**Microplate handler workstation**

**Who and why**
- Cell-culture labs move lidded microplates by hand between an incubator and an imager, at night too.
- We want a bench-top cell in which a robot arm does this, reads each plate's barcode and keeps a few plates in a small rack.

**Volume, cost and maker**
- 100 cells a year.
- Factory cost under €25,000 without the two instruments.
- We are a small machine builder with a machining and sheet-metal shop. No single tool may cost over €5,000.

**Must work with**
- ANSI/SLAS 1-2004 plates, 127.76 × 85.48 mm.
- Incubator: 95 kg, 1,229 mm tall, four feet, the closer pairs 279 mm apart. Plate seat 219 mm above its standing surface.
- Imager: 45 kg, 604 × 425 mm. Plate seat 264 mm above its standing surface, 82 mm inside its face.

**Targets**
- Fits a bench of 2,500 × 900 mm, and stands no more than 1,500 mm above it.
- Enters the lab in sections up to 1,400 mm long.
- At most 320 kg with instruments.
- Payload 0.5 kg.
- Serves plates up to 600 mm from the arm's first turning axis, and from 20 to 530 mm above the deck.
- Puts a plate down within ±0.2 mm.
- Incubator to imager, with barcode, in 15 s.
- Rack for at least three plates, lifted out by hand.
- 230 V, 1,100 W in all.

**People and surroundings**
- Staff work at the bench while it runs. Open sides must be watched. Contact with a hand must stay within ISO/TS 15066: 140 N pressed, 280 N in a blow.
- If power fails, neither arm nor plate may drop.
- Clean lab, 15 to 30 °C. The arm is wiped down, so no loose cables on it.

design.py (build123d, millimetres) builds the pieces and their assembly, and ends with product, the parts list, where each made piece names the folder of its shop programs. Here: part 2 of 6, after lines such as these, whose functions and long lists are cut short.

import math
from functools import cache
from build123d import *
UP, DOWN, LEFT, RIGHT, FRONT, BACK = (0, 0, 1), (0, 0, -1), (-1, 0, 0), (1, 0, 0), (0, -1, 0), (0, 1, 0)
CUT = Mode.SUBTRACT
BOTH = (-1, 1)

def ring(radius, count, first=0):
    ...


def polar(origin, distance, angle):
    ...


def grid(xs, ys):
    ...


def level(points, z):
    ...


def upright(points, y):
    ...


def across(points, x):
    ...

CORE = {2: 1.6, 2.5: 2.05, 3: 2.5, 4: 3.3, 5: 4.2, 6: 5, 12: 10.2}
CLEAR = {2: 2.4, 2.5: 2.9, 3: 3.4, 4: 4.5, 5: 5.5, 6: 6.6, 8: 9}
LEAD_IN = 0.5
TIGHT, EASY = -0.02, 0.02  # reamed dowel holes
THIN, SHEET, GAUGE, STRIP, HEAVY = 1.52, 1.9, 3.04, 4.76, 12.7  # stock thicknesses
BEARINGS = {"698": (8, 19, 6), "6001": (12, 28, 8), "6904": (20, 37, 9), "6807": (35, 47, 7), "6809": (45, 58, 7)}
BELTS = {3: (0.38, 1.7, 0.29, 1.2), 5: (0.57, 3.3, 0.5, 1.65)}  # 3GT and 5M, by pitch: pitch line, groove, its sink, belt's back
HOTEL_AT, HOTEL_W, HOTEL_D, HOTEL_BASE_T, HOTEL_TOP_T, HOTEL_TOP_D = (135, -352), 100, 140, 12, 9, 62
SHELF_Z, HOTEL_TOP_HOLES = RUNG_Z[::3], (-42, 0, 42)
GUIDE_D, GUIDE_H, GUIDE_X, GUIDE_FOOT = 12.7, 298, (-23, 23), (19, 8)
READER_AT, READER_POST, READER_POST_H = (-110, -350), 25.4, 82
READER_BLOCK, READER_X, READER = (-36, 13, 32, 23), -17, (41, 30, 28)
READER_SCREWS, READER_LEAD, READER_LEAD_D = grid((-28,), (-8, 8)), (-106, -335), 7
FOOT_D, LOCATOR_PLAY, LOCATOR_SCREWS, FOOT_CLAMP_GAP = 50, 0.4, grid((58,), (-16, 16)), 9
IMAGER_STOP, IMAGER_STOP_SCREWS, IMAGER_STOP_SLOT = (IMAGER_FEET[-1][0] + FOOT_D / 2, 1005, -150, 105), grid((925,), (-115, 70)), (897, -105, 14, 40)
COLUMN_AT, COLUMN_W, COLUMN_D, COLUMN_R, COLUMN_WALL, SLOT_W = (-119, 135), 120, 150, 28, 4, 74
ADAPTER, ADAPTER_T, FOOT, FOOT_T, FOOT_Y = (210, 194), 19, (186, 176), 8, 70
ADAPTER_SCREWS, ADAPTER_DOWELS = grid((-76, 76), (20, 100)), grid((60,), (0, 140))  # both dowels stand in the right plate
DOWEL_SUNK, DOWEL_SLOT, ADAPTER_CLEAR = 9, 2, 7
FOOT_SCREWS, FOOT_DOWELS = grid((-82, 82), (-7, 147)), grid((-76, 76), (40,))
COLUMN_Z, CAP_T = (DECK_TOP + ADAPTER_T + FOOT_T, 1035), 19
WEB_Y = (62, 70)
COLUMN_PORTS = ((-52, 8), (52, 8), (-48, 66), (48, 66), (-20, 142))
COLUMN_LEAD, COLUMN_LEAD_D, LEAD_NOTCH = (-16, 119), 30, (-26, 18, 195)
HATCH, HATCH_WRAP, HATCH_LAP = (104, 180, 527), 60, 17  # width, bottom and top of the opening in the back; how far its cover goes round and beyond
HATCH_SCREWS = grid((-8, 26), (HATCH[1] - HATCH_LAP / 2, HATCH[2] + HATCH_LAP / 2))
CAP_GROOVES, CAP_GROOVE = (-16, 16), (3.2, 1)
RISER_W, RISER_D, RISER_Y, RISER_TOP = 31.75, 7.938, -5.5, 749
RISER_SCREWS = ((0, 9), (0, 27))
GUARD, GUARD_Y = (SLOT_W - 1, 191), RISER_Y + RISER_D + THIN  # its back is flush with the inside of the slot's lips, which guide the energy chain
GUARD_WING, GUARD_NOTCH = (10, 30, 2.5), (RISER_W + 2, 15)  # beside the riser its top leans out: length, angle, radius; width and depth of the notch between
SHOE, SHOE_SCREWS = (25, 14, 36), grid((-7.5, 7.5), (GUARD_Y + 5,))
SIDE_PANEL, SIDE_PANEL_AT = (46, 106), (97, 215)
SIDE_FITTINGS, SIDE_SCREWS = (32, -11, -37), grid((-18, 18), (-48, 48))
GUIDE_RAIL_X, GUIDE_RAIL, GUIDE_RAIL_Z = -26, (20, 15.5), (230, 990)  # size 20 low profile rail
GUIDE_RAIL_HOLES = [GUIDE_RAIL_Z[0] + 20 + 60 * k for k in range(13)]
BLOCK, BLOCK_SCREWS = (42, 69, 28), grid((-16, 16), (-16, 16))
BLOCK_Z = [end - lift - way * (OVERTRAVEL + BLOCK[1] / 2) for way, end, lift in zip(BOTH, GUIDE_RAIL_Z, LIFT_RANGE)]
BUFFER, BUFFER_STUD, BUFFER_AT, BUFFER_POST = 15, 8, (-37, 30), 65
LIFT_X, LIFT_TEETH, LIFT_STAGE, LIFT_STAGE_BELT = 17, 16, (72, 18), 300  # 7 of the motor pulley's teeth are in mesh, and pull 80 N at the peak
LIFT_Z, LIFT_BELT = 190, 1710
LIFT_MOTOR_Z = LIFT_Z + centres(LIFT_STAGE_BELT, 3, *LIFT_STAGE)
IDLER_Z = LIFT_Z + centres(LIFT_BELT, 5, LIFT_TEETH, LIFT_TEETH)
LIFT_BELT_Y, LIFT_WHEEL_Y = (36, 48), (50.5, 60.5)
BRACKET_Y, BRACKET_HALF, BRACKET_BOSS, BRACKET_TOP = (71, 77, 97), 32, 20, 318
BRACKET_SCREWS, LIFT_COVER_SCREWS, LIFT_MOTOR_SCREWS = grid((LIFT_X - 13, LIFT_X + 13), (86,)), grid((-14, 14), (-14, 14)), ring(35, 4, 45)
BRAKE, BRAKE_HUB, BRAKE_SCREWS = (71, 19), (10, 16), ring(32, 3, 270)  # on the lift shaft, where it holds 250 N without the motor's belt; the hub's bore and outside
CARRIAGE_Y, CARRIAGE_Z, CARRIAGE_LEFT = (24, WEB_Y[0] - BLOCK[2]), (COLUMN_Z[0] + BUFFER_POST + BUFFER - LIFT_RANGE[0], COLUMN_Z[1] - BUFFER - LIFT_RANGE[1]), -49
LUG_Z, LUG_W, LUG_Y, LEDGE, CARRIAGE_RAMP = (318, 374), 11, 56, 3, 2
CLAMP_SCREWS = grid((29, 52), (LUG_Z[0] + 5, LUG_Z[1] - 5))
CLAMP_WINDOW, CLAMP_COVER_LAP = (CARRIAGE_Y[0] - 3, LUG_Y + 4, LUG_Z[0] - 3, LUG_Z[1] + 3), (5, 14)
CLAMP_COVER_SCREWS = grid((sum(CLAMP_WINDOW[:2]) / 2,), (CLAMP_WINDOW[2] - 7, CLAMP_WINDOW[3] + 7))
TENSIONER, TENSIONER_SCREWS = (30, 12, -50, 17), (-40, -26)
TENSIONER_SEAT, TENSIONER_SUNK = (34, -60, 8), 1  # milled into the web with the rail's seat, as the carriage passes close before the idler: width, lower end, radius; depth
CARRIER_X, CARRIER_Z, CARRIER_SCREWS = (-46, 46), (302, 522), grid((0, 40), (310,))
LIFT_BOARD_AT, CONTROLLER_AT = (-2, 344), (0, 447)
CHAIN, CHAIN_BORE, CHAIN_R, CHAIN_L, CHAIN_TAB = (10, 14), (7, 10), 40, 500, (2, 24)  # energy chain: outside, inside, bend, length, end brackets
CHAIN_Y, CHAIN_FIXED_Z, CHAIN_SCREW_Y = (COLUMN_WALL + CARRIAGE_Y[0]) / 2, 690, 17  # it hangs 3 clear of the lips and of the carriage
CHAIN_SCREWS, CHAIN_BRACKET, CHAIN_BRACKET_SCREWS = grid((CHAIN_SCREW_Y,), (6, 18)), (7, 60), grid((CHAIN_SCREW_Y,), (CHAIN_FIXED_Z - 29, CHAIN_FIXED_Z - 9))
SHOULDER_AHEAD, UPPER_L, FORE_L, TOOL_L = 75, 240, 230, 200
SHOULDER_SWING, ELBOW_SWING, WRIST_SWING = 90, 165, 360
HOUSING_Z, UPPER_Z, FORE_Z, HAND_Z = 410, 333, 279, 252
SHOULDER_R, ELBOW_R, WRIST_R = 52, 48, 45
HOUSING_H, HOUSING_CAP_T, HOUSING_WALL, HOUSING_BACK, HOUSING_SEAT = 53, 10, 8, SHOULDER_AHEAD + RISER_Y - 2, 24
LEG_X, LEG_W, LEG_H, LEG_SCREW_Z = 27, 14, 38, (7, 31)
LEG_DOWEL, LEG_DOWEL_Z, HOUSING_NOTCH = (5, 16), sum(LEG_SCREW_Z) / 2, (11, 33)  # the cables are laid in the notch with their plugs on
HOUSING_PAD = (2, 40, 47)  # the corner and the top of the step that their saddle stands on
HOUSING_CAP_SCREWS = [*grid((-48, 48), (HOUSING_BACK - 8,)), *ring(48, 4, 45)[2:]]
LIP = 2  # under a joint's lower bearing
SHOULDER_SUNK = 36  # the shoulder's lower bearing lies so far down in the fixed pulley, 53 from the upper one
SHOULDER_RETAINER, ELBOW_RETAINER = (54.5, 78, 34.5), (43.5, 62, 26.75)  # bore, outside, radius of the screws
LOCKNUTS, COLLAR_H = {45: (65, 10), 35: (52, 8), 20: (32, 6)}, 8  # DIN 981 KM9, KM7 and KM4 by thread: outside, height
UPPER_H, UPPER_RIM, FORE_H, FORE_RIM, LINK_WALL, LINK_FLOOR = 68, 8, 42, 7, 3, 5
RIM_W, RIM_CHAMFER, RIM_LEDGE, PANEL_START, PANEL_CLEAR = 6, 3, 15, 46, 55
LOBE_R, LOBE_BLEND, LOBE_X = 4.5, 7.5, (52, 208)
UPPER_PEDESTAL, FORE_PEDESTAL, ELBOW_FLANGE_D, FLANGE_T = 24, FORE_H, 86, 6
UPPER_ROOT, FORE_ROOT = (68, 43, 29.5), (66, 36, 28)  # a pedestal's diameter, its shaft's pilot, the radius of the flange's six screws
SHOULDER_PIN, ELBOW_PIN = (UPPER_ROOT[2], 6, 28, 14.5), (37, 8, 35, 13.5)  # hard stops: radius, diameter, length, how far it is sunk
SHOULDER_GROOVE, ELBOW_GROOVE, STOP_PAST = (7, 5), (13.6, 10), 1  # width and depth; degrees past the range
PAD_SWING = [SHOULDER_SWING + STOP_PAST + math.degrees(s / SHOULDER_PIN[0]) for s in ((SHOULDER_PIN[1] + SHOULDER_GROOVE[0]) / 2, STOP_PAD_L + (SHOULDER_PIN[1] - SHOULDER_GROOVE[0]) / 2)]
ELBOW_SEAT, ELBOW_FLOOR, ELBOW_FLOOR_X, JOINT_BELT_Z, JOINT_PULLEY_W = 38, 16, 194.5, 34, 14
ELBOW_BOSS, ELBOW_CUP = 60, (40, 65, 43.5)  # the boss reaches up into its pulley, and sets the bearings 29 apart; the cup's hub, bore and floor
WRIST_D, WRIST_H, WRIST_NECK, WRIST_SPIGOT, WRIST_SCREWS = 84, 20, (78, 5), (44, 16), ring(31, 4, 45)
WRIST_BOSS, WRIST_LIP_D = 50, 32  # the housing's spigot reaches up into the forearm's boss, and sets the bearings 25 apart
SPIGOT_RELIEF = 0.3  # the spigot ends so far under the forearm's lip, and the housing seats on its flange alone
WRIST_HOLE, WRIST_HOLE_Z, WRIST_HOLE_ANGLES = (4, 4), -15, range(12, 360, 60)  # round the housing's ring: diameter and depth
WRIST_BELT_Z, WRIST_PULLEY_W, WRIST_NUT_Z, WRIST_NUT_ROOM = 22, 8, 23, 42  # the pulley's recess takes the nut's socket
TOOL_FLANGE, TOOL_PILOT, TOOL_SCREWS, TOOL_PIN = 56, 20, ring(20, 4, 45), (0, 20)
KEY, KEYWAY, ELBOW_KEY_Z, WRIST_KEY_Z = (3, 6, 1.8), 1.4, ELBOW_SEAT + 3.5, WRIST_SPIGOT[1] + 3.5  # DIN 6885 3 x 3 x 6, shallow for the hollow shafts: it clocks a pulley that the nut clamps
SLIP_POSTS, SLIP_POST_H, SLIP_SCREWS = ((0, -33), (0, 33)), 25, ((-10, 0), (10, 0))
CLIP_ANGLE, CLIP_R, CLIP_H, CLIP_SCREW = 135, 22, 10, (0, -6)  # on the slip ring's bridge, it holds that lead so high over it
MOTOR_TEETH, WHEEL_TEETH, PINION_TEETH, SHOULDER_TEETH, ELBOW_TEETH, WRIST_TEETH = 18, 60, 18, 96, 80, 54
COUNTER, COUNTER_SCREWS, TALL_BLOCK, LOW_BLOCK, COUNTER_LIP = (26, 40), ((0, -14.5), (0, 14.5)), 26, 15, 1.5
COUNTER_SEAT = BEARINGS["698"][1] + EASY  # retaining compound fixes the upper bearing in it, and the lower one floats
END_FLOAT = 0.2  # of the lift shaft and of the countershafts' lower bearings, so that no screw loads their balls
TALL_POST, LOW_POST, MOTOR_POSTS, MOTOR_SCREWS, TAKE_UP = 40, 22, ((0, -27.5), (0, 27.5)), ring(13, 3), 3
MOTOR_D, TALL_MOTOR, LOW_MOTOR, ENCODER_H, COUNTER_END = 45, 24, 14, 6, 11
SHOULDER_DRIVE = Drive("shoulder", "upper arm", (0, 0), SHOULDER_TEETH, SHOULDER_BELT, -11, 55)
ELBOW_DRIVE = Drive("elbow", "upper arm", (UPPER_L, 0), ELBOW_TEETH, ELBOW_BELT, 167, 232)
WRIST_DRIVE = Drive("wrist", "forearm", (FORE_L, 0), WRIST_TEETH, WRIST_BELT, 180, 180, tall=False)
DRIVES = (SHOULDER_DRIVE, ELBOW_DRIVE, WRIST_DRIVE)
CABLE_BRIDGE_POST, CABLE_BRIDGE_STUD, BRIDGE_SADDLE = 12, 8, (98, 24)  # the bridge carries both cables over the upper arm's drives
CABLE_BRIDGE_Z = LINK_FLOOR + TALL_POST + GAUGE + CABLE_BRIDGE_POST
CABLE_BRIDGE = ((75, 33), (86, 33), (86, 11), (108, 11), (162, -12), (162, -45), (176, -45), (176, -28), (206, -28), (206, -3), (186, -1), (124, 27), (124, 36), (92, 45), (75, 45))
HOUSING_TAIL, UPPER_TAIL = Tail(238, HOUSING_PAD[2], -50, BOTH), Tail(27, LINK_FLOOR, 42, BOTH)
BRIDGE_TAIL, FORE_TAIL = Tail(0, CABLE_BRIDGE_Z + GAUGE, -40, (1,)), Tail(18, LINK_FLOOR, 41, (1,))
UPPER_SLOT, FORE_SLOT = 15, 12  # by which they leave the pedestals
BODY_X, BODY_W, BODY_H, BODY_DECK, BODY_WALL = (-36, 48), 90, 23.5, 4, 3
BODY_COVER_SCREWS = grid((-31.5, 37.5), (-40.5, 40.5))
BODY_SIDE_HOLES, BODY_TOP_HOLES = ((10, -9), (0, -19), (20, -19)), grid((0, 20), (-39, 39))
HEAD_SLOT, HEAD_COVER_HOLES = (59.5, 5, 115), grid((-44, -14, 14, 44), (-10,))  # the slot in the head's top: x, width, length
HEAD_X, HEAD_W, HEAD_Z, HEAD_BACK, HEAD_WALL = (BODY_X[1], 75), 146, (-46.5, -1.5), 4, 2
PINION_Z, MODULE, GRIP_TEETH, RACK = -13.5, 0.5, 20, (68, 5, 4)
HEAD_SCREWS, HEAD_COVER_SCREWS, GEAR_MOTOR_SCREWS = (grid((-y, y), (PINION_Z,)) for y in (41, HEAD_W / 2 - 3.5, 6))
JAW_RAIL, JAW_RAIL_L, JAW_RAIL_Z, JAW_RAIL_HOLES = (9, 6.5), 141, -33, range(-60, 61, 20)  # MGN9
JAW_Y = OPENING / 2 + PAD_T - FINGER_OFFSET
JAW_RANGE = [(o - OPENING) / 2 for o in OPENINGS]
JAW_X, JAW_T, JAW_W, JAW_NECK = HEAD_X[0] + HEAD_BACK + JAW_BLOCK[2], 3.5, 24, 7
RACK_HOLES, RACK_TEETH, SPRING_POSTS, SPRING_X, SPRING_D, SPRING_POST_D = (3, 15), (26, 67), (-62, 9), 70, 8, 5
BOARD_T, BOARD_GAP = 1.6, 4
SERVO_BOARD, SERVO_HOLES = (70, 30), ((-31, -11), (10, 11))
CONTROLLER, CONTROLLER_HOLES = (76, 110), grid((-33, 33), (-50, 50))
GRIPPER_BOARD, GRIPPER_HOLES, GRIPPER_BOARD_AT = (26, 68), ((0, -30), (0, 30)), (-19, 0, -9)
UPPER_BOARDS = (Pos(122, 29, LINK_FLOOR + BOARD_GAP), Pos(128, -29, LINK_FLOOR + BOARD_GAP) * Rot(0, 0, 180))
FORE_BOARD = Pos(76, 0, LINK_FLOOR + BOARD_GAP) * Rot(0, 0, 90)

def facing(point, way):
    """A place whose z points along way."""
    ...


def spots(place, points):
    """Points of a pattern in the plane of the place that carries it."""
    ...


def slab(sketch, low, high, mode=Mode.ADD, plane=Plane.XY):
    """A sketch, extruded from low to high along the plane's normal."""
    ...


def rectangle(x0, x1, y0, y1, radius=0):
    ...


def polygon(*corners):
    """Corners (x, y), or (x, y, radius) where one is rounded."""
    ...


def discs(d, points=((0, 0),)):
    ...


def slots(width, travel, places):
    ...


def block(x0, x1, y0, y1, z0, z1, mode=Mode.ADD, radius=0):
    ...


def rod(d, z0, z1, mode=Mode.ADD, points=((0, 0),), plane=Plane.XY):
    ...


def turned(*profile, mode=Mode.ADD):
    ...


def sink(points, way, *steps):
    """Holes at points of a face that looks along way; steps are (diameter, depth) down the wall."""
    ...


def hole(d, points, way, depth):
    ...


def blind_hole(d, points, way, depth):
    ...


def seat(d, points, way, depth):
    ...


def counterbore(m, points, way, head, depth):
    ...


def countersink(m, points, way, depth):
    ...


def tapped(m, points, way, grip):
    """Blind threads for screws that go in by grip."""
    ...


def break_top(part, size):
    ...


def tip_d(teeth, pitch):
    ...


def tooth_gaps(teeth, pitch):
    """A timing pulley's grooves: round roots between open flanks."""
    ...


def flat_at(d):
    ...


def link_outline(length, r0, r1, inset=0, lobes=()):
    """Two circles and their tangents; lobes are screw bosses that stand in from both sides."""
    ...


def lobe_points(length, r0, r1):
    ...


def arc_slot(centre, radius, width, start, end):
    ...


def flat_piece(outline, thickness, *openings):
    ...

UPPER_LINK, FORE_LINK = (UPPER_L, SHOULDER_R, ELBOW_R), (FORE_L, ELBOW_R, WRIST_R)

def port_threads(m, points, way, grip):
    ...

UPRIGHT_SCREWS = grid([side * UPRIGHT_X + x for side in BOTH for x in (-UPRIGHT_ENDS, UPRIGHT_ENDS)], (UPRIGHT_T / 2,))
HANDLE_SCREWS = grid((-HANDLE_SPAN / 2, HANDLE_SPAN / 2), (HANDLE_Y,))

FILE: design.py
def make_hotel_top():
    with BuildPart() as top:
        block(-HOTEL_W / 2, HOTEL_W / 2, 0, HOTEL_TOP_D, 0, HOTEL_TOP_T, radius=3)
        rod(24, 0, HOTEL_TOP_T, CUT, grid((-22, 22), (27,)))
        countersink(4, level(UPRIGHT_SCREWS, HOTEL_TOP_T), UP, HOTEL_TOP_T)
        hole(CLEAR[4], level(HANDLE_SCREWS, HOTEL_TOP_T), UP, HOTEL_TOP_T)
        tapped(3, upright(grid(HOTEL_TOP_HOLES, (HOTEL_TOP_T / 2,)), 0), FRONT, 4)
    return top.part


def make_hotel_guide():
    with BuildPart() as guide:
        rod(GUIDE_D, 0, GUIDE_H)
        tapped(5, [(0, 0, 0)], DOWN, 9.3)
    return guide.part


def make_reader_post():
    with BuildPart() as bar:
        block(-READER_POST / 2, READER_POST / 2, -READER_POST / 2, READER_POST / 2, 0, READER_POST_H)
        tapped(5, [(0, 0, 0)], DOWN, 17.3)
        tapped(5, [(0, 0, READER_POST_H)], UP, 10)
    return bar.part


def make_reader_bracket():
    x0, x1, w, h = READER_BLOCK
    with BuildPart() as bracket:
        block(x0, x1, -w / 2, w / 2, 0, h, radius=3)
        counterbore(5, [(0, 0, h)], UP, h - 10, h)
        hole(CLEAR[3], level(READER_SCREWS, h), UP, h)
    return bracket.part


def make_foot_locator():
    return flat_piece(rectangle(-34, 72, -32, 32, 8), STRIP, discs(FOOT_D + LOCATOR_PLAY), discs(CLEAR[5], LOCATOR_SCREWS))


def make_foot_clamp():
    return flat_piece(rectangle(8, 72, -24, 24, 4), STRIP, discs(31), discs(CLEAR[5], LOCATOR_SCREWS))


def make_imager_stop():
    x, y, width, travel = IMAGER_STOP_SLOT
    return flat_piece(rectangle(*IMAGER_STOP, 3), STRIP, discs(CLEAR[5], IMAGER_STOP_SCREWS), slots(width, travel, [Pos(x, y) * Rot(0, 0, 90)]))


# ---------------------------------------------------------------- column and lift

def column_outline(inset=0):
    x, front = COLUMN_W / 2 - inset, max(4 - inset, 1)
    return polygon((-x, inset, front), (x, inset, front), (x, COLUMN_D - inset, COLUMN_R - inset), (-x, COLUMN_D - inset, COLUMN_R - inset))


def column_section():
    """A slotted front chamber for the carriage and a rear one for motor and boards; the pad on the web is stock for the rail's seat."""
    inner, left = COLUMN_W / 2 - COLUMN_WALL, GUIDE_RAIL_X - GUIDE_RAIL[0] / 2
    with BuildSketch() as section:
        add(column_outline())
        add(column_outline(COLUMN_WALL), mode=CUT)
        add(rectangle(-SLOT_W / 2, SLOT_W / 2, -1, COLUMN_WALL + 1), mode=CUT)
        add(rectangle(-inner - 1, inner + 1, *WEB_Y))
        add(rectangle(left - 5, left + GUIDE_RAIL[0], WEB_Y[0] - 2, WEB_Y[0] + 1))
        for side in BOTH:
            add(rectangle(side * (inner - 9), side * (inner + 1), 1, 13, 3))
        add(rectangle(COLUMN_PORTS[-1][0] - 5, COLUMN_PORTS[-1][0] + 5, COLUMN_PORTS[-1][1] - 5, COLUMN_D - 1, 3))
        add(discs(CORE[5], COLUMN_PORTS), mode=CUT)
    return section.sketch


WEB_NOTCHES = (LEAD_NOTCH, (LIFT_X, 24, 282))  # x, width, top: for the cables, and for the two shafts and the motor pulley's flange
WEB_THREADS = {5: grid((GUIDE_RAIL_X,), GUIDE_RAIL_HOLES), 4: [(LIFT_X, IDLER_Z + z) for z in TENSIONER_SCREWS]}


def web_notch(x, width, top):
    return slots(width, 200, [Pos(x, top - width / 2 - 100) * Rot(0, 0, 90)])


def tensioner_seat():
    width, low, radius = TENSIONER_SEAT
    return rectangle(LIFT_X - width / 2, LIFT_X + width / 2, IDLER_Z + low, COLUMN_Z[1] + width, radius)


def hatch_outline():
    return rectangle(-HATCH[0] / 2, HATCH[0] / 2, *HATCH[1:], 8)


HATCH_DEPTH = 15


def clamp_window():
    """The belt's clamp goes straight in through the column's right side."""
    return rectangle(*CLAMP_WINDOW, 4)


def make_column():
    left = GUIDE_RAIL_X - GUIDE_RAIL[0] / 2
    with BuildPart() as column:
        slab(column_section(), *COLUMN_Z)
        block(left, left + GUIDE_RAIL[0], WEB_Y[0] - 2, WEB_Y[0], *COLUMN_Z, CUT)
        for notch in WEB_NOTCHES:
            slab(web_notch(*notch), -WEB_Y[1], 2 - WEB_Y[0], CUT, Plane.XZ)
        slab(tensioner_seat(), -WEB_Y[0] - TENSIONER_SUNK, -WEB_Y[0], CUT, Plane.XZ)
        for m, points in WEB_THREADS.items():
            hole(m, upright(points, WEB_Y[0]), FRONT, WEB_Y[1] - WEB_Y[0])
        port_threads(5, level(COLUMN_PORTS, COLUMN_Z[0]), DOWN, 17)
        port_threads(5, level(COLUMN_PORTS, COLUMN_Z[1]), UP, 11)
        hole(20, across(spots(Pos(*SIDE_PANEL_AT), grid((0,), SIDE_FITTINGS)), -COLUMN_W / 2), LEFT, COLUMN_WALL)
        hole(3, across(spots(Pos(*SIDE_PANEL_AT), SIDE_SCREWS), -COLUMN_W / 2), LEFT, COLUMN_WALL)
        countersink(3, across(CHAIN_BRACKET_SCREWS, -COLUMN_W / 2), LEFT, COLUMN_WALL)
        slab(clamp_window(), COLUMN_W / 2 - COLUMN_WALL, COLUMN_W / 2, CUT, Plane.YZ)
        hole(3, across(CLAMP_COVER_SCREWS, COLUMN_W / 2), RIGHT, COLUMN_WALL)
        slab(hatch_outline(), -COLUMN_D, HATCH_DEPTH - COLUMN_D, CUT, Plane.XZ)
        hole(4, upright(HATCH_SCREWS, COLUMN_D), BACK, COLUMN_WALL)
    return column.part


def make_hatch_cover():
    """Motor and boards are changed through the column's back."""
    x, y = COLUMN_W / 2 - COLUMN_R, COLUMN_D - COLUMN_R
    edge, top = polar((x, y), 2 * COLUMN_R, 90 - HATCH_WRAP), COLUMN_D + COLUMN_R
    with BuildSketch() as section:
        add(rectangle(-x - COLUMN_R - SHEET, x + COLUMN_R + SHEET, 0, COLUMN_D + SHEET, COLUMN_R + SHEET))
        add(column_outline(), mode=CUT)
        add(polygon((x, y), edge, (edge[0], top), (-edge[0], top), (-edge[0], edge[1]), (-x, y)), mode=Mode.INTERSECT)
    with BuildPart() as cover:
        slab(section.sketch, HATCH[1] - HATCH_LAP, HATCH[2] + HATCH_LAP)
        hole(CLEAR[4], upright(HATCH_SCREWS, COLUMN_D + SHEET), BACK, SHEET)
    return cover.part


def make_clamp_cover():
    (y0, y1, z0, z1), (beside, beyond) = CLAMP_WINDOW, CLAMP_COVER_LAP
    return flat_piece(rectangle(y0 - beside, y1 + beside, z0 - beyond, z1 + beyond, 4), SHEET, discs(CLEAR[3], CLAMP_COVER_SCREWS))


def make_adapter_plate():
    with BuildPart() as plate:
        block(-ADAPTER[0] / 2, ADAPTER[0] / 2, FOOT_Y - ADAPTER[1] / 2, FOOT_Y + ADAPTER[1] / 2, 0, ADAPTER_T, radius=4)
        rod(44, 0, ADAPTER_T, CUT, [COLUMN_LEAD])
        sink(level(ADAPTER_SCREWS, ADAPTER_T), UP, (11, 0), (11, 9), (ADAPTER_CLEAR, 9), (ADAPTER_CLEAR, ADAPTER_T))
        hole(6, level(FOOT_SCREWS, ADAPTER_T), UP, ADAPTER_T)
        hole(6 + EASY, level(ADAPTER_DOWELS[:1], ADAPTER_T), UP, ADAPTER_T)
        slab(slots(6 + EASY, DOWEL_SLOT, [Pos(*ADAPTER_DOWELS[1]) * Rot(0, 0, 90)]), 0, ADAPTER_T, CUT)
        hole(6 + TIGHT, level(FOOT_DOWELS, ADAPTER_T), UP, ADAPTER_T)
    return plate.part


CHAIN_X = [LEG_X + LEG_W / 2 + CHAIN[0] / 2 - k * CHAIN_R for k in (2, 0)]  # the fixed run and the moving one
CHAIN_Z = (CHAIN_FIXED_Z, HOUSING_Z + LEG_SCREW_Z[0])
CHAIN_BEND = (sum(CHAIN_X) / 2, (sum(CHAIN_Z) - CHAIN_L + math.pi * CHAIN_R) / 2)
CHAIN_HOLES = [[(x - CHAIN[0] / 2 + CHAIN_TAB[0], y, z0 + z) for y, z in CHAIN_SCREWS] for x, z0 in zip(CHAIN_X, CHAIN_Z)]


def make_chain_bracket():
    """On the column's left wall, it holds the energy chain's fixed end at half stroke."""
    (width, length), wall, face, top = CHAIN_BRACKET, COLUMN_WALL - COLUMN_W / 2, CHAIN_X[0] - CHAIN[0] / 2, CHAIN_FIXED_Z + CHAIN_TAB[1]
    with BuildPart() as bracket:
        slab(rectangle(CHAIN_SCREW_Y - width / 2, CHAIN_SCREW_Y + width / 2, top - length, top, 1), wall, face, plane=Plane.YZ)
        hole(3, across([*CHAIN_BRACKET_SCREWS, *(at[1:] for at in CHAIN_HOLES[0])], face), RIGHT, face - wall)
    return bracket.part


def make_column_foot():
    with BuildPart() as foot:
        block(-FOOT[0] / 2, FOOT[0] / 2, FOOT_Y - FOOT[1] / 2, FOOT_Y + FOOT[1] / 2, 0, FOOT_T, radius=8)
        rod(COLUMN_LEAD_D, 0, FOOT_T, CUT, [COLUMN_LEAD])
        hole(CLEAR[6], level(FOOT_SCREWS, 0), DOWN, FOOT_T)
        hole(6 + EASY, level(FOOT_DOWELS, 0), DOWN, FOOT_T)
        countersink(5, level([*COLUMN_PORTS, *BRACKET_SCREWS, *SHOE_SCREWS], 0), DOWN, FOOT_T)
        countersink(4, level([BUFFER_AT], 0), DOWN, FOOT_T)
    return foot.part


JACK_AT = (LIFT_X, WEB_Y[0] - TENSIONER[1] / 2)


def make_column_cap():
    with BuildPart() as cap:
        slab(column_outline(), 0, CAP_T)
        break_top(cap, 2)
        for x in CAP_GROOVES:
            block(x - CAP_GROOVE[0] / 2, x + CAP_GROOVE[0] / 2, 0, CAP_GROOVE[1], 0, CAP_T, CUT)
        block(-44, 44, 80, 130, 0, CAP_T - 4, CUT, 12)
        countersink(5, level(COLUMN_PORTS, CAP_T), UP, CAP_T)
        counterbore(4, level([JACK_AT], CAP_T), UP, 10, CAP_T)
        tapped(4, level([BUFFER_AT], 0), DOWN, BUFFER_STUD)
    return cap.part


def make_riser():
    """A bar in the middle of the slot, which it guards up to half stroke."""
    with BuildPart() as riser:
        block(-RISER_W / 2, RISER_W / 2, 0, RISER_D, 0, RISER_TOP - COLUMN_Z[0])
        countersink(5, upright(RISER_SCREWS, 0), FRONT, RISER_D)
    return riser.part


def make_riser_shoe():
    width, depth, height = SHOE
    with BuildPart() as shoe:
        block(-width / 2, width / 2, GUARD_Y, GUARD_Y + depth, 0, height, radius=1)
        tapped(5, level(SHOE_SCREWS, 0), DOWN, 12)
        hole(5, upright(RISER_SCREWS, GUARD_Y), FRONT, depth)
    return shoe.part


def guard_notch():
    width, depth = GUARD_NOTCH
    return rectangle(-width / 2, width / 2, GUARD[1] - depth, GUARD[1] + 2 * GUARD_WING[0], 2)


def make_slot_guard():
    """Closes the slot in front of the lift's pulleys, and ends a finger's width under the stroke; its two wings lead the chain's loop in behind it."""
    (width, height), (length, angle, radius) = GUARD, GUARD_WING
    tip, inside = polar((height, 0), length, angle), height - THIN * math.tan(math.radians(angle / 2))
    section = polygon((0, 0), (height, 0, radius + THIN), tip, polar(tip, THIN, angle + 90), (inside, THIN, radius), (0, THIN))
    with BuildPart() as guard:
        slab(section, -width / 2, width / 2, plane=Plane.YZ)
        slab(guard_notch(), 0, length, CUT)
        hole(CLEAR[5], level(RISER_SCREWS, THIN), UP, THIN)
    return guard.part


def make_side_panel():
    return flat_piece(rectangle(-SIDE_PANEL[0] / 2, SIDE_PANEL[0] / 2, -SIDE_PANEL[1] / 2, SIDE_PANEL[1] / 2, 4), STRIP,
                      discs(12, grid((0,), SIDE_FITTINGS)), discs(CLEAR[3], SIDE_SCREWS))


def make_lift_bracket():
    front, back, boss = BRACKET_Y
    shaft, motor = Pos(LIFT_X, LIFT_Z), Pos(LIFT_X, LIFT_MOTOR_Z)
    with BuildPart() as bracket:
        slab(rectangle(LIFT_X - BRACKET_HALF, LIFT_X + BRACKET_HALF, COLUMN_Z[0], BRACKET_TOP, 3), -back, -front, plane=Plane.XZ)
        slab(rectangle(LIFT_X - BRACKET_BOSS, LIFT_X + BRACKET_BOSS, COLUMN_Z[0], LIFT_Z + BRACKET_BOSS, 3), -boss, -back, plane=Plane.XZ)
        seat(BEARINGS["6001"][1], [(LIFT_X, boss, LIFT_Z)], BACK, boss - front - LIP)
        hole(23, [(LIFT_X, boss, LIFT_Z)], BACK, boss - front)
        tapped(3, upright(spots(shaft, LIFT_COVER_SCREWS), boss), BACK, 7)
        slab(slots(22, TAKE_UP, [motor * Rot(0, 0, 90)]), -back, -front, CUT, Plane.XZ)
        hole(4, upright([*spots(motor, LIFT_MOTOR_SCREWS), *CARRIER_SCREWS], back), BACK, back - front)
        tapped(5, level(BRACKET_SCREWS, COLUMN_Z[0]), DOWN, 12)
    return bracket.part


def make_lift_cover():
    """Shuts the bearings in and carries the brake."""
    with BuildPart() as cover:
        rod(BRAKE[0], 0, GAUGE)
        rod(23, 0, GAUGE, CUT)
        countersink(3, level(LIFT_COVER_SCREWS, GAUGE), UP, GAUGE)
        hole(3, level(BRAKE_SCREWS, GAUGE), UP, GAUGE)
    return cover.part


BRAKE_Y, HUB_L = BRACKET_Y[2] + GAUGE, 22
LIFT_SHAFT_Y = BRACKET_Y[2] + END_FLOAT + HUB_L - 0.5  # the screw at each end clamps a hub that stands 0.5 proud
LIFT_SHAFT = [LIFT_SHAFT_Y - y for y in (BRACKET_Y[2] + END_FLOAT, BRACKET_Y[0] + LIP, LIFT_WHEEL_Y[1], LIFT_BELT_Y[0] - 1)]  # the brake's seat; collar from, to; end


def lift_shaft_profile():
    """From the brake's end, at z = 0, to the pulleys' end."""
    d, (hub, collar, wheel, end) = BEARINGS["6001"][0], LIFT_SHAFT
    return (0, 0), (BRAKE_HUB[0], 0, LEAD_IN), (BRAKE_HUB[0], hub), (d, hub, 0.3), (d, collar), (16, collar), (16, wheel), (d, wheel), (d, end, LEAD_IN), (0, end)


def make_lift_shaft():
    d, (hub, _, wheel, end) = BEARINGS["6001"][0], LIFT_SHAFT
    with BuildPart() as shaft:
        turned(*lift_shaft_profile())
        block(flat_at(BRAKE_HUB[0]), d, -d, d, 0, hub, CUT)
        block(flat_at(d), d, -d, d, wheel, end, CUT)
        tapped(5, [(0, 0, 0)], DOWN, 10.5)
        tapped(5, [(0, 0, end)], UP, 10.5)
    return shaft.part


SEATS = {"6001": BRACKET_Y[2] - BRACKET_Y[0], "6809": HOUSING_SEAT + SHOULDER_SUNK + LIP, "6807": ELBOW_SEAT, "6904": WRIST_H + WRIST_SPIGOT[1]}  # with their lips


def sleeve_profile(bore, outside, length):
    return (bore, 0), (outside, 0, 0.3), (outside, length, 0.3), (bore, length)


def spacer_profile(bearing, inner=False):
    """A joint has one between its outer rings and an equal one between its inner rings, so that the nut clamps solid and the balls bear none of it."""
    d, outside, width = BEARINGS[bearing]
    return sleeve_profile(*((d + 0.1, d + 4) if inner else (outside - 3.7, outside - 0.1)), SEATS[bearing] - LIP - 2 * width)


def lathe_piece(*profile):
    with BuildPart() as piece:
        turned(*profile)
    return piece.part


def make_lift_spacer():
    return lathe_piece(*spacer_profile("6001"))


def make_tensioner():
    """Its origin lies on the idler's axis and the web's face."""
    w, t, low, high = TENSIONER
    with BuildPart() as slide:
        block(-w / 2, w / 2, low, high, -TENSIONER_SUNK, t, radius=3)
        hole(5, [(0, 0, t)], UP, t + TENSIONER_SUNK)
        slab(slots(CLEAR[4], 6, [Pos(0, z) * Rot(0, 0, 90) for z in TENSIONER_SCREWS]), -TENSIONER_SUNK, t, CUT)
        tapped(4, [(0, high, t / 2)], BACK, 9)
    return slide.part


BELT_X = LIFT_X + tip_d(LIFT_TEETH, 5) / 2  # the toothed face of the run that lifts
CARRIAGE_SCREWS = [(GUIDE_RAIL_X + x, z0 + z) for z0 in BLOCK_Z for x, z in BLOCK_SCREWS]
LEG_SCREWS = grid((-LEG_X, LEG_X), [HOUSING_Z + z for z in LEG_SCREW_Z])
LUG_GROOVES = [(BELT_X - BELTS[5][2], sum(LUG_Z) / 2 + 5 * k) for k in range(-3, 4)]
LEG_DOWELS = grid((-LEG_X, LEG_X), (HOUSING_Z + LEG_DOWEL_Z,))


def make_carriage():
    """The blocks lie against its ledge and the housing's legs sit on two dowels: that keeps the arm's plane square to the rail."""
    (front, back), (low, high), wide, edge = CARRIAGE_Y, CARRIAGE_Z, LEG_X + LEG_W / 2, GUIDE_RAIL_X + BLOCK[0] / 2
    outline = polygon((CARRIAGE_LEFT, low, 2), (BELT_X, low, 2), (BELT_X, LUG_Z[1] + 10, 10), (wide, LUG_Z[1] + 20, 10), (wide, high, 2), (CARRIAGE_LEFT, high, 2))
    with BuildPart() as carriage:
        slab(outline, -back, -front, plane=Plane.XZ)
        slab(rectangle(BELT_X - LUG_W, BELT_X, *LUG_Z, 1), -LUG_Y, -back, plane=Plane.XZ)
        for way, end in zip(BOTH, CARRIAGE_Z):  # ramps where it passes the energy chain
            slab(polygon((front, end), (front + CARRIAGE_RAMP, end), (front, end - way * CARRIAGE_RAMP)), CARRIAGE_LEFT, wide, CUT, Plane.YZ)
        block(edge, edge + LEDGE, back, back + LEDGE, BLOCK_Z[0] - BLOCK[1] / 2, BLOCK_Z[1] + BLOCK[1] / 2)
        hole(BELTS[5][1], upright(LUG_GROOVES, LUG_Y), BACK, LUG_Y - back - 1)
        counterbore(5, upright(CARRIAGE_SCREWS, front), FRONT, 5.5, back - front)
        counterbore(5, upright(LEG_SCREWS, back), BACK, 5.5, back - front)
        hole(LEG_DOWEL[0] + TIGHT, upright(LEG_DOWELS, front), FRONT, back - front)
        tapped(3, across(CLAMP_SCREWS, BELT_X), RIGHT, 5.3)
    return carriage.part


def make_belt_clamp():
    return flat_piece(rectangle(CARRIAGE_Y[0], LUG_Y + 1, *LUG_Z, 2), GAUGE, discs(CLEAR[3], CLAMP_SCREWS))


CARRIER_Y = BRACKET_Y[1] + STRIP
LIFT_BOARD = facing((LIFT_BOARD_AT[0], CARRIER_Y + BOARD_GAP, LIFT_BOARD_AT[1]), BACK) * Rot(0, 0, 180)
CONTROLLER_BOARD = facing((CONTROLLER_AT[0], CARRIER_Y + BOARD_GAP, CONTROLLER_AT[1]), BACK) * Rot(0, 0, 180)

def make_board_carrier():
    threads = [(place * Pos(*p)).position for place, holes in ((LIFT_BOARD, SERVO_HOLES), (CONTROLLER_BOARD, CONTROLLER_HOLES)) for p in holes]
    return flat_piece(rectangle(*CARRIER_X, *CARRIER_Z, 4), STRIP, discs(CLEAR[4], CARRIER_SCREWS), discs(3, [(p.X, p.Z) for p in threads]))


# ---------------------------------------------------------------- shoulder, links and wrist

def housing_outline(inset=0):
    r, back = SHOULDER_R - inset, HOUSING_BACK - inset
    with BuildSketch() as shape:
        Circle(r)
        add(polygon((-r, 0), (r, 0), (r, back, 6 if inset else 4), (-r, back, 6 if inset else 4)))
    return shape.sketch


def housing_well():
    """The room round the retainer, beside the saddle's step."""
    r, back, (x, y, _) = SHOULDER_R - HOUSING_WALL, HOUSING_BACK - HOUSING_WALL, HOUSING_PAD
    with BuildSketch() as well:
        Circle(r)
        add(rectangle(-r, r, 0, r), mode=CUT)
        add(polygon((-r, 0), (r, 0), (r, y, 6), (x, y, 3), (x, back, 6), (-r, back, 6)))
    return well.sketch


def make_shoulder_housing():
    end = SHOULDER_AHEAD + CARRIAGE_Y[0]
    with BuildPart() as housing:
        slab(housing_outline(), 0, HOUSING_H)
        for side in BOTH:  # the legs pass the riser on both sides
            x0, x1 = side * LEG_X - LEG_W / 2, side * LEG_X + LEG_W / 2
            slab(polygon((x0 - 7, HOUSING_BACK - 1), (x1 + 7, HOUSING_BACK - 1), (x1 + 7, HOUSING_BACK), (x1, HOUSING_BACK, 6), (x1, end), (x0, end),
                         (x0, HOUSING_BACK, 6), (x0 - 7, HOUSING_BACK)), 0, LEG_H)
        slab(housing_outline(HOUSING_WALL), HOUSING_PAD[2], HOUSING_H, CUT)
        slab(housing_well(), HOUSING_SEAT, HOUSING_PAD[2], CUT)
        block(-38, -4, HOUSING_PAD[1], HOUSING_BACK - HOUSING_WALL, 6, HOUSING_SEAT, CUT, 8)
        for z, way in ((HOUSING_SEAT, UP), (0, DOWN)):
            seat(BEARINGS["6809"][1], [(0, 0, z)], way, HOUSING_SEAT / 2)
        tapped(3, [tuple(HOUSING_TAIL.saddle.position)], UP, 5)
        hole(CLEAR[4], level(ring(SHOULDER_RETAINER[2], 4, 45), 0), DOWN, HOUSING_SEAT)
        tapped(3, level(HOUSING_CAP_SCREWS, HOUSING_H), UP, 6)
        block(*HOUSING_NOTCH, HOUSING_BACK - HOUSING_WALL, HOUSING_BACK, HOUSING_PAD[2], HOUSING_H, CUT)
        tapped(5, upright(grid((-LEG_X, LEG_X), LEG_SCREW_Z), end), BACK, 11.5)
        blind_hole(LEG_DOWEL[0] + EASY, upright(grid((-LEG_X, LEG_X), (LEG_DOWEL_Z,)), end), BACK, 8)
        tapped(3, [(LEG_X + LEG_W / 2, y + SHOULDER_AHEAD, z - HOUSING_Z) for _, y, z in CHAIN_HOLES[1]], RIGHT, 6)
    return housing.part


def make_housing_cap():
    with BuildPart() as cap:
        slab(housing_outline(), 0, HOUSING_CAP_T)
        break_top(cap, 0.5)
        slab(housing_outline(HOUSING_WALL), 0, HOUSING_CAP_T - 3, CUT)
        countersink(3, level(HOUSING_CAP_SCREWS, HOUSING_CAP_T), UP, HOUSING_CAP_T)
    return cap.part


def retainer(sizes, m):
    return flat_piece(discs(sizes[1]), GAUGE, discs(sizes[0]), discs(CLEAR[m], ring(sizes[2], 4, 45)))


def make_shoulder_retainer():
    return retainer(SHOULDER_RETAINER, 4)


def make_elbow_retainer():
    return retainer(ELBOW_RETAINER, 3)


def make_shoulder_spacer():
    """It stands partly in the housing and partly in the pulley, and is the pilot of both."""
    return lathe_piece(*spacer_profile("6809"))


def make_elbow_spacer():
    return lathe_piece(*spacer_profile("6807"))


def make_wrist_spacer():
    return lathe_piece(*spacer_profile("6904"))


def make_shoulder_inner_spacer():
    return lathe_piece(*spacer_profile("6809", inner=True))


def make_elbow_inner_spacer():
    return lathe_piece(*spacer_profile("6807", inner=True))


def make_wrist_inner_spacer():
    return lathe_piece(*spacer_profile("6904", inner=True))


COLLAR_PROFILE = sleeve_profile(BEARINGS["6809"][0] + 0.1, SHOULDER_RETAINER[0] - 3.5, COLLAR_H)


def make_shoulder_collar():
    """Lifts the nut over the retainer and its screws."""
    return lathe_piece(*COLLAR_PROFILE)


class Shaft:
    """A hollow joint shaft, measured up from its flange's face: bearing shoulder, start of the locknut's thread, top."""

    def __init__(self, bearing, bore, flange, pilot, shoulder, thread, top, pitch):
        self.d, self.bore, self.flange, self.pilot = BEARINGS[bearing][0], bore, flange, pilot - 0.1
        self.shoulder, self.thread, self.top, self.pitch = shoulder, thread, top, pitch

    def profile(self):
        d, relief, root = self.d, self.thread - 2 * self.pitch, self.d - 1.5 * self.pitch
        return ((self.bore, -2, LEAD_IN), (self.pilot, -2, LEAD_IN), (self.pilot, 0), (self.flange, 0, LEAD_IN), (self.flange, FLANGE_T, LEAD_IN),
                (d + 4, FLANGE_T), (d + 4, self.shoulder), (d, self.shoulder), (d, relief), (root, relief), (root, self.thread), (d, self.thread),
                (d, self.top, 0.7 * self.pitch), (self.bore, self.top, LEAD_IN))


SHOULDER_BASE, ELBOW_BASE, WRIST_BASE = UPPER_Z + UPPER_PEDESTAL, FORE_Z + FORE_PEDESTAL, HAND_Z
ELBOW_NUT_Z = JOINT_BELT_Z - 1 + JOINT_PULLEY_W
SHOULDER_NUT_Z = HOUSING_SEAT + COLLAR_H
SHOULDER_SHAFT = Shaft("6809", 38, *UPPER_ROOT[:2], *(HOUSING_Z - SHOULDER_BASE + z for z in (-SHOULDER_SUNK, SHOULDER_NUT_Z - 0.5, SHOULDER_NUT_Z + LOCKNUTS[45][1] + 0.5)), 1.5)
ELBOW_SHAFT = Shaft("6807", 28, ELBOW_FLANGE_D, FORE_ROOT[1], *(UPPER_Z - ELBOW_BASE + z for z in (LIP, ELBOW_NUT_Z - 0.5, ELBOW_NUT_Z + LOCKNUTS[35][1] + 0.5)), 1.5)
WRIST_SHAFT = Shaft("6904", 14, TOOL_FLANGE, TOOL_PILOT, *(FORE_Z - WRIST_BASE + z for z in (LIP - WRIST_H, WRIST_NUT_Z - 0.5, WRIST_NUT_Z + 6.5)), 1)


def key_seat(d, z):
    slab(slots(KEY[0], KEY[1] - KEY[0], [Pos(0, z) * Rot(0, 0, 90)]), d / 2 - KEY[2], d, CUT, Plane.YZ)


def flange_screws(root):
    return ring(root[2], 6, 30)


def link_flange_holes(root, pin):
    hole(CLEAR[4], level(flange_screws(root), 0), DOWN, FLANGE_T)
    hole(pin[1] + EASY, [(-pin[0], 0, 0)], DOWN, FLANGE_T)


def make_shoulder_shaft():
    with BuildPart() as shaft:
        turned(*SHOULDER_SHAFT.profile())
        link_flange_holes(UPPER_ROOT, SHOULDER_PIN)
    return shaft.part


def make_elbow_shaft():
    with BuildPart() as shaft:
        turned(*ELBOW_SHAFT.profile())
        link_flange_holes(FORE_ROOT, ELBOW_PIN)
        key_seat(ELBOW_SHAFT.d, UPPER_Z - ELBOW_BASE + ELBOW_KEY_Z)
    return shaft.part


def make_wrist_shaft():
    with BuildPart() as shaft:
        turned(*WRIST_SHAFT.profile())
        hole(3, level(TOOL_SCREWS, 0), DOWN, FLANGE_T)
        hole(3 + TIGHT, level([TOOL_PIN], 0), DOWN, FLANGE_T)
        key_seat(WRIST_SHAFT.d, FORE_Z - WRIST_BASE + WRIST_KEY_Z)
    return shaft.part


JOINT_TEETH = {"shoulder": SHOULDER_TEETH, "elbow": ELBOW_TEETH, "wrist": WRIST_TEETH}


def pulley_rim(name):
    """Where a joint's pulley has its teeth; z as in the link that holds it."""
    return (WRIST_BELT_Z - 3, WRIST_BELT_Z - 1 + WRIST_PULLEY_W) if name == "wrist" else (JOINT_BELT_Z - 1, ELBOW_NUT_Z)


def pulley_profile(name):
    """The turned form of a joint's pulley."""
    (low, high), rim = pulley_rim(name), tip_d(JOINT_TEETH[name], 3)
    if name == "shoulder":
        top, (lip, hub, _), bore = HOUSING_Z - UPPER_Z, SHOULDER_RETAINER, BEARINGS["6809"][1]
        return (lip, low, LEAD_IN), (rim, low), (rim, high), (hub, high), (hub, top), (bore, top, LEAD_IN), (bore, top - SHOULDER_SUNK), (lip, top - SHOULDER_SUNK)
    if name == "elbow":
        bore = ELBOW_SHAFT.d + 0.06
        return (bore, ELBOW_SEAT, LEAD_IN), (ELBOW_CUP[1], ELBOW_SEAT), (ELBOW_CUP[1], low), (rim, low), (rim, high), (bore, high)
    bore = WRIST_SHAFT.d + 0.03
    return ((bore, WRIST_SPIGOT[1], LEAD_IN), (25, WRIST_SPIGOT[1]), (25, low), (rim, low), (rim, high), (WRIST_NUT_ROOM, high), (WRIST_NUT_ROOM, WRIST_NUT_Z),
            (bore, WRIST_NUT_Z))


def joint_pulley(name):
    turned(*pulley_profile(name))
    slab(tooth_gaps(JOINT_TEETH[name], 3), *pulley_rim(name), CUT)


def keyway(d, low, high):
    block(0, d / 2 + KEYWAY, -KEY[0] / 2 - 0.01, KEY[0] / 2 + 0.01, low, high, CUT)


def shoulder_groove():
    return arc_slot((0, 0), SHOULDER_PIN[0], SHOULDER_GROOVE[0], 90 - PAD_SWING[1], 90 + PAD_SWING[1])


def make_shoulder_pulley():
    low = JOINT_BELT_Z - 1
    with BuildPart() as pulley:
        joint_pulley("shoulder")
        slab(shoulder_groove(), low, low + SHOULDER_GROOVE[1], CUT)
        tapped(4, level(ring(SHOULDER_RETAINER[2], 4, 45), HOUSING_Z - UPPER_Z), UP, 13)
    return pulley.part


def elbow_cup():
    return discs(ELBOW_CUP[1]) - discs(ELBOW_CUP[0])


def make_elbow_pulley():
    with BuildPart() as pulley:
        joint_pulley("elbow")
        slab(elbow_cup(), ELBOW_SEAT, ELBOW_CUP[2], CUT)
        keyway(ELBOW_SHAFT.d, ELBOW_SEAT, ELBOW_NUT_Z)
    return pulley.part


def make_wrist_pulley():
    with BuildPart() as pulley:
        joint_pulley("wrist")
        keyway(WRIST_SHAFT.d, WRIST_SPIGOT[1], WRIST_NUT_Z)
    return pulley.part


def link_tub(link, height, pedestal, root, tail, slot, drives, boards):
    """A link's hollow shell: the pedestal for its own shaft, and the fixings of its drives and boards."""
    slab(link_outline(*link), 0, height)
    slab(link_outline(*link, LINK_WALL, LOBE_X), LINK_FLOOR, height, CUT)
    tapped(3, level(lobe_points(*link), height), UP, 9)
    rod(root[0], LINK_FLOOR, pedestal)
    seat(root[1], [(0, 0, pedestal)], UP, pedestal - LINK_FLOOR)
    slab(tail.way * rectangle(0, root[0] / 2 + 1, -tail.middle - slot / 2, slot / 2 - tail.middle), 0, pedestal - LINK_FLOOR, CUT)
    tapped(4, level(flange_screws(root), pedestal), UP, 10)
    for drive in drives:
        take_up = [drive.counter * Pos(*p) for p in COUNTER_SCREWS]
        rod(16, LINK_FLOOR - 1, LINK_FLOOR, CUT, [drive.counter_at])
        slab(slots(CLEAR[4], TAKE_UP, take_up), 0, LINK_FLOOR, CUT)
        slab(slots(8.5, TAKE_UP, take_up), 0, 2.5, CUT)
        countersink(4, level(spots(drive.motor, MOTOR_POSTS), 0), DOWN, LINK_FLOOR)
    hole(3, level([*spots(tail.saddle, [(0, 0)]), *(p for board in boards for p in spots(board, SERVO_HOLES))], 0), DOWN, LINK_FLOOR)


def stop_pin_hole(pin, pedestal):
    radius, d, _, sunk = pin
    blind_hole(d + TIGHT, [(-radius, 0, pedestal)], UP, sunk)


def elbow_floor():
    """A thick floor carries the elbow across its stop's groove."""
    with BuildSketch() as deep:
        add(link_outline(*UPPER_LINK, LINK_WALL, LOBE_X))
        add(rectangle(ELBOW_FLOOR_X, 2 * UPPER_L, -SHOULDER_R, SHOULDER_R), mode=CUT)
        fillet(deep.vertices().group_by(Axis.X)[-1], LOBE_BLEND)
    with BuildSketch() as floor:
        add(link_outline(*UPPER_LINK, 1))
        add(rectangle(ELBOW_FLOOR_X - 2 * LOBE_BLEND, 2 * UPPER_L, -SHOULDER_R, SHOULDER_R), mode=Mode.INTERSECT)
        add(deep.sketch, mode=CUT)
    return floor.sketch


def make_upper_arm():
    swing = ELBOW_SWING + STOP_PAST
    with BuildPart() as arm:
        link_tub(UPPER_LINK, UPPER_H, UPPER_PEDESTAL, UPPER_ROOT, UPPER_TAIL, UPPER_SLOT, (SHOULDER_DRIVE, ELBOW_DRIVE), UPPER_BOARDS)
        stop_pin_hole(SHOULDER_PIN, UPPER_PEDESTAL)
        slab(elbow_floor(), LINK_FLOOR, ELBOW_FLOOR)
        rod(ELBOW_BOSS, LINK_FLOOR, ELBOW_SEAT, points=[(UPPER_L, 0)])
        seat(BEARINGS["6807"][1], [(UPPER_L, 0, ELBOW_SEAT)], UP, ELBOW_SEAT - LIP)
        rod(ELBOW_RETAINER[0], 0, LIP, CUT, [(UPPER_L, 0)])
        tapped(3, level(spots(Pos(UPPER_L, 0), ring(ELBOW_RETAINER[2], 4, 45)), ELBOW_SEAT), UP, 7)
        slab(arc_slot((UPPER_L, 0), ELBOW_PIN[0], ELBOW_GROOVE[0], 180 - swing, 180 + swing), 0, ELBOW_GROOVE[1], CUT)
    return arm.part


def stop_boss(half=20):
    """Fills the gap between pedestal and wall under the elbow's stop pin."""
    inside, outside = FORE_ROOT[0] / 2, ELBOW_R - LINK_WALL
    with BuildSketch() as boss:
        Circle(outside + 1)
        Circle(inside - 1, mode=CUT)
        add(polygon((0, 0), *(polar((0, 0), 2 * outside, 180 + way * half) for way in BOTH)), mode=Mode.INTERSECT)
        add(discs(outside - inside, [polar((0, 0), (inside + outside) / 2, 180 + way * half) for way in BOTH]), mode=CUT)
    return boss.sketch


def make_forearm():
    wrist = Pos(FORE_L, 0)
    with BuildPart() as arm:
        link_tub(FORE_LINK, FORE_H, FORE_PEDESTAL, FORE_ROOT, FORE_TAIL, FORE_SLOT, (WRIST_DRIVE,), (FORE_BOARD,))
        slab(stop_boss(), LINK_FLOOR, FORE_PEDESTAL)
        stop_pin_hole(ELBOW_PIN, FORE_PEDESTAL)
        rod(WRIST_BOSS, LINK_FLOOR, WRIST_SPIGOT[1] + LIP, points=[(FORE_L, 0)])
        seat(WRIST_SPIGOT[0], [(FORE_L, 0, 0)], DOWN, WRIST_SPIGOT[1])
        rod(WRIST_LIP_D, 0, WRIST_SPIGOT[1] + LIP, CUT, [(FORE_L, 0)])
        hole(CLEAR[3], level(spots(wrist, WRIST_SCREWS), 0), DOWN, LINK_FLOOR)
        countersink(4, level(spots(wrist, SLIP_POSTS), 0), DOWN, LINK_FLOOR)
    return arm.part


def panel_outline(link, inset, start, clear, radius):
    with BuildSketch() as shape:
        add(link_outline(*link, inset))
        add(rectangle(-100, start, -100, 100), mode=CUT)
        Circle(clear, mode=CUT)
        fillet([v for v in shape.vertices() if abs(v.X - start) < 0.01 and math.hypot(v.X, v.Y) > clear + 0.01], radius)
    return shape.sketch


def link_rim(link, height, opening):
    """The chamfered frame that closes a link round its shaft and carries the service panel."""
    slab(link_outline(*link), 0, height)
    slab(panel_outline(link, RIM_W, PANEL_START, PANEL_CLEAR, 3), height - GAUGE, height, CUT)
    slab(panel_outline(link, RIM_LEDGE, PANEL_CLEAR + 3, PANEL_CLEAR, 6), 0, height, CUT)
    rod(opening, 0, height, CUT)
    hole(CLEAR[3], level(lobe_points(*link), height), UP, height)


def make_upper_rim():
    with BuildPart() as rim:
        link_rim(UPPER_LINK, UPPER_RIM, SHOULDER_RETAINER[1] + 3)
        break_top(rim, RIM_CHAMFER)
    return rim.part


def make_fore_rim():
    with BuildPart() as rim:
        link_rim(FORE_LINK, FORE_RIM, ELBOW_FLANGE_D + 1)
        break_top(rim, RIM_CHAMFER)
    return rim.part


def link_panel(link):
    with BuildPart() as panel:
        slab(panel_outline(link, RIM_W + 0.3, PANEL_START + 0.3, PANEL_CLEAR + 0.3, 3), 0, GAUGE)
        countersink(3, level(lobe_points(*link), GAUGE), UP, GAUGE)
    return panel.part


def make_upper_panel():
    return link_panel(UPPER_LINK)


def make_fore_panel():
    return link_panel(FORE_LINK)


def counter_block(height):
    with BuildPart() as piece:
        block(-COUNTER[0] / 2, COUNTER[0] / 2, -COUNTER[1] / 2, COUNTER[1] / 2, 0, height, radius=6)
        seat(COUNTER_SEAT, [(0, 0, 0)], DOWN, height - COUNTER_LIP)
        hole(15, [(0, 0, 0)], DOWN, height)
        tapped(4, level(COUNTER_SCREWS, 0), DOWN, 7.5)
    return piece.part


def make_tall_block():
    return counter_block(TALL_BLOCK)


def make_low_block():
    return counter_block(LOW_BLOCK)


def countershaft_profile(height, post):
    """z from the link's floor."""
    d, _, width = BEARINGS["698"]
    collar, top = height - COUNTER_LIP - width, post + COUNTER_END
    return (0, 0.3), (d, 0.3, 0.3), (d, width + END_FLOAT), (11, width + END_FLOAT), (11, collar), (d, collar), (d, top, 0.3), (0, top)


def countershaft(height, post):
    d, top = BEARINGS["698"][0], post + COUNTER_END
    with BuildPart() as shaft:
        turned(*countershaft_profile(height, post))
        block(flat_at(d), d, -d, d, height - COUNTER_LIP, top, CUT)
        tapped(4, [(0, 0, top)], UP, 8.5)
    return shaft.part


def make_tall_countershaft():
    return countershaft(TALL_BLOCK, TALL_POST)


def make_low_countershaft():
    return countershaft(LOW_BLOCK, LOW_POST)


def make_motor_plate():
    """The motor's screws are countersunk, as the belt runs over them."""
    with BuildSketch() as outline:
        for angle in (90, 270):
            add(link_outline(MOTOR_POSTS[1][1], 19, 6), rotation=angle)
    with BuildPart() as plate:
        slab(outline.sketch, 0, GAUGE)
        rod(14.2, 0, GAUGE, CUT)
        slab(slots(CLEAR[4], TAKE_UP, MOTOR_POSTS), 0, GAUGE, CUT)
        countersink(3, level(MOTOR_SCREWS, GAUGE), UP, GAUGE)
    return plate.part


CABLE_BRIDGE_SCREWS = [spots(drive.motor, MOTOR_POSTS)[1] for drive in DRIVES[:2]]
BRIDGE_SADDLES = (Pos(*BRIDGE_SADDLE, CABLE_BRIDGE_Z + GAUGE) * Rot(0, 0, -90), Pos(UPPER_L, 0) * BRIDGE_TAIL.saddle)


def make_cable_bridge():
    """It stands on the outer post of each motor, and shuts the cables off from wheels and belts."""
    outline = polygon(*((*at, 2) for at in CABLE_BRIDGE))
    return flat_piece(outline, GAUGE, discs(CLEAR[4], CABLE_BRIDGE_SCREWS), discs(3, [tuple(at.position)[:2] for at in BRIDGE_SADDLES]))


def wrist_housing_profile():
    top, bore = WRIST_SPIGOT[1] - SPIGOT_RELIEF, BEARINGS["6904"][1]
    return ((WRIST_LIP_D, -WRIST_H), (WRIST_D, -WRIST_H, 2), (WRIST_D, -WRIST_NECK[1], LEAD_IN), (WRIST_NECK[0], -WRIST_NECK[1]), (WRIST_NECK[0], 0),
            (WRIST_SPIGOT[0] - 0.1, 0), (WRIST_SPIGOT[0] - 0.1, top, 0.3), (bore, top, LEAD_IN), (bore, LIP - WRIST_H), (WRIST_LIP_D, LIP - WRIST_H))


def make_wrist_housing():
    with BuildPart() as housing:
        turned(*wrist_housing_profile())
        tapped(3, level(WRIST_SCREWS, 0), UP, 7)
        with Locations(*(Rot(0, 0, angle) for angle in WRIST_HOLE_ANGLES)):
            blind_hole(WRIST_HOLE[0], [(WRIST_D / 2, 0, WRIST_HOLE_Z)], RIGHT, WRIST_HOLE[1])
    return housing.part


CLIP = Rot(0, 0, CLIP_ANGLE) * Pos(CLIP_R, 0)


def make_slip_ring_bridge():
    with BuildSketch() as outline:
        for angle in (90, 270):
            add(link_outline(SLIP_POSTS[1][1], 15, 6), rotation=angle)
        add(link_outline(CLIP_R, 14, 9), rotation=CLIP_ANGLE - 8)
    return flat_piece(outline.sketch, GAUGE, discs(14.4), discs(CLEAR[4], SLIP_POSTS), discs(2, SLIP_SCREWS), discs(3, spots(CLIP, [CLIP_SCREW])))


# ---------------------------------------------------------------- gripper

def body_outline():
    return polygon((BODY_X[0], -BODY_W / 2, 6), (BODY_X[1], -BODY_W / 2), (BODY_X[1], BODY_W / 2), (BODY_X[0], BODY_W / 2, 6))


def make_gripper_body():
    back, front, side = BODY_X[0] + BODY_WALL, BODY_X[1] - 7, BODY_W / 2 - BODY_WALL
    half = [(back, side - 6, 3.5), (back + 7, side - 6, 2.9), (back + 7, side, 2.9), (front - 8, side, 2.9), (front - 8, side - 6, 2.9), (front, side - 6, 3.5)]
    bosses = spots(Pos(*GRIPPER_BOARD_AT), GRIPPER_HOLES)
    with BuildPart() as body:
        slab(body_outline(), -BODY_H, 0)
        slab(polygon(*half, *((x, -y, r) for x, y, r in half[::-1])), -BODY_H, -BODY_DECK, CUT)
        block(front - 1, BODY_X[1], -8.5, 8.5, -BODY_H, -BODY_DECK, CUT)  # way for the gear motor
        rod(7, GRIPPER_BOARD_AT[2], -BODY_DECK, points=bosses)
        tapped(3, level(bosses, GRIPPER_BOARD_AT[2]), DOWN, 4.4)
        tapped(3, level(BODY_COVER_SCREWS, -BODY_H), DOWN, 6.5)
        seat(TOOL_PILOT, [(0, 0, 0)], UP, BODY_DECK)
        hole(CLEAR[3], level(TOOL_SCREWS, 0), UP, BODY_DECK)
        hole(3, level(BODY_TOP_HOLES, 0), UP, BODY_DECK)
        hole(3 + EASY, level([TOOL_PIN], 0), UP, BODY_DECK)
        tapped(3, across(HEAD_SCREWS, BODY_X[1]), RIGHT, 6)
        for way in (FRONT, BACK):
            hole(3, upright(BODY_SIDE_HOLES, way[1] * BODY_W / 2), way, BODY_WALL)
    return body.part


def make_body_cover():
    return flat_piece(body_outline(), THIN, discs(CLEAR[3], BODY_COVER_SCREWS))


def head_outline():
    return rectangle(-HEAD_W / 2, HEAD_W / 2, *HEAD_Z, 2)


def head_slot():
    x, width, length = HEAD_SLOT
    return slots(width, length - width, [Pos(x, 0) * Rot(0, 0, 90)])


def make_gripper_head():
    back, floor, front = HEAD_X[0], HEAD_X[0] + HEAD_BACK, HEAD_X[1]
    side, boss, low, high = HEAD_W / 2 - HEAD_WALL, HEAD_COVER_SCREWS[1][0] - 3.5, HEAD_Z[0] + HEAD_WALL, HEAD_Z[1] - HEAD_WALL
    half = [(side, low, 2.5), (side, PINION_Z - 4, 2.5), (boss, PINION_Z - 4, 2), (boss, high, 2.5)]
    with BuildPart() as head:
        slab(head_outline(), back, front, plane=Plane.YZ)
        slab(polygon(*half, *((-y, z, r) for y, z, r in half[::-1])), floor, front, CUT, Plane.YZ)
        hole(7.1, [(floor, 0, PINION_Z)], RIGHT, HEAD_BACK)
        hole(CLEAR[2], across(GEAR_MOTOR_SCREWS, floor), RIGHT, HEAD_BACK)
        hole(CLEAR[3], across(HEAD_SCREWS, floor), RIGHT, HEAD_BACK)
        hole(3, across([*grid(JAW_RAIL_HOLES, (JAW_RAIL_Z,)), (SPRING_POSTS[0], PINION_Z)], floor), RIGHT, HEAD_BACK)
        tapped(3, across(HEAD_COVER_SCREWS, front), RIGHT, 6.5)
        slab(head_slot(), high, HEAD_Z[1], CUT)
    return head.part


def make_head_cover():
    """The ends of its two slots stop the jaws."""
    near, far = JAW_Y + JAW_RANGE[0] - JAW_W / 2, JAW_Y + JAW_RANGE[1] + JAW_W / 2
    ways = [rectangle(side * near, side * far, JAW_RAIL_Z - JAW_NECK / 2 - 0.5, JAW_RAIL_Z + JAW_NECK / 2 + 0.5) for side in BOTH]
    return flat_piece(head_outline(), THIN, discs(CLEAR[3], HEAD_COVER_SCREWS + HEAD_COVER_HOLES), *ways)


def rack_z(side):
    """The middle of the rack that the jaw on that side carries: the left one lies over the pinion."""
    return PINION_Z + side * (MODULE * (GRIP_TEETH / 2 - 1) + RACK[2] / 2)
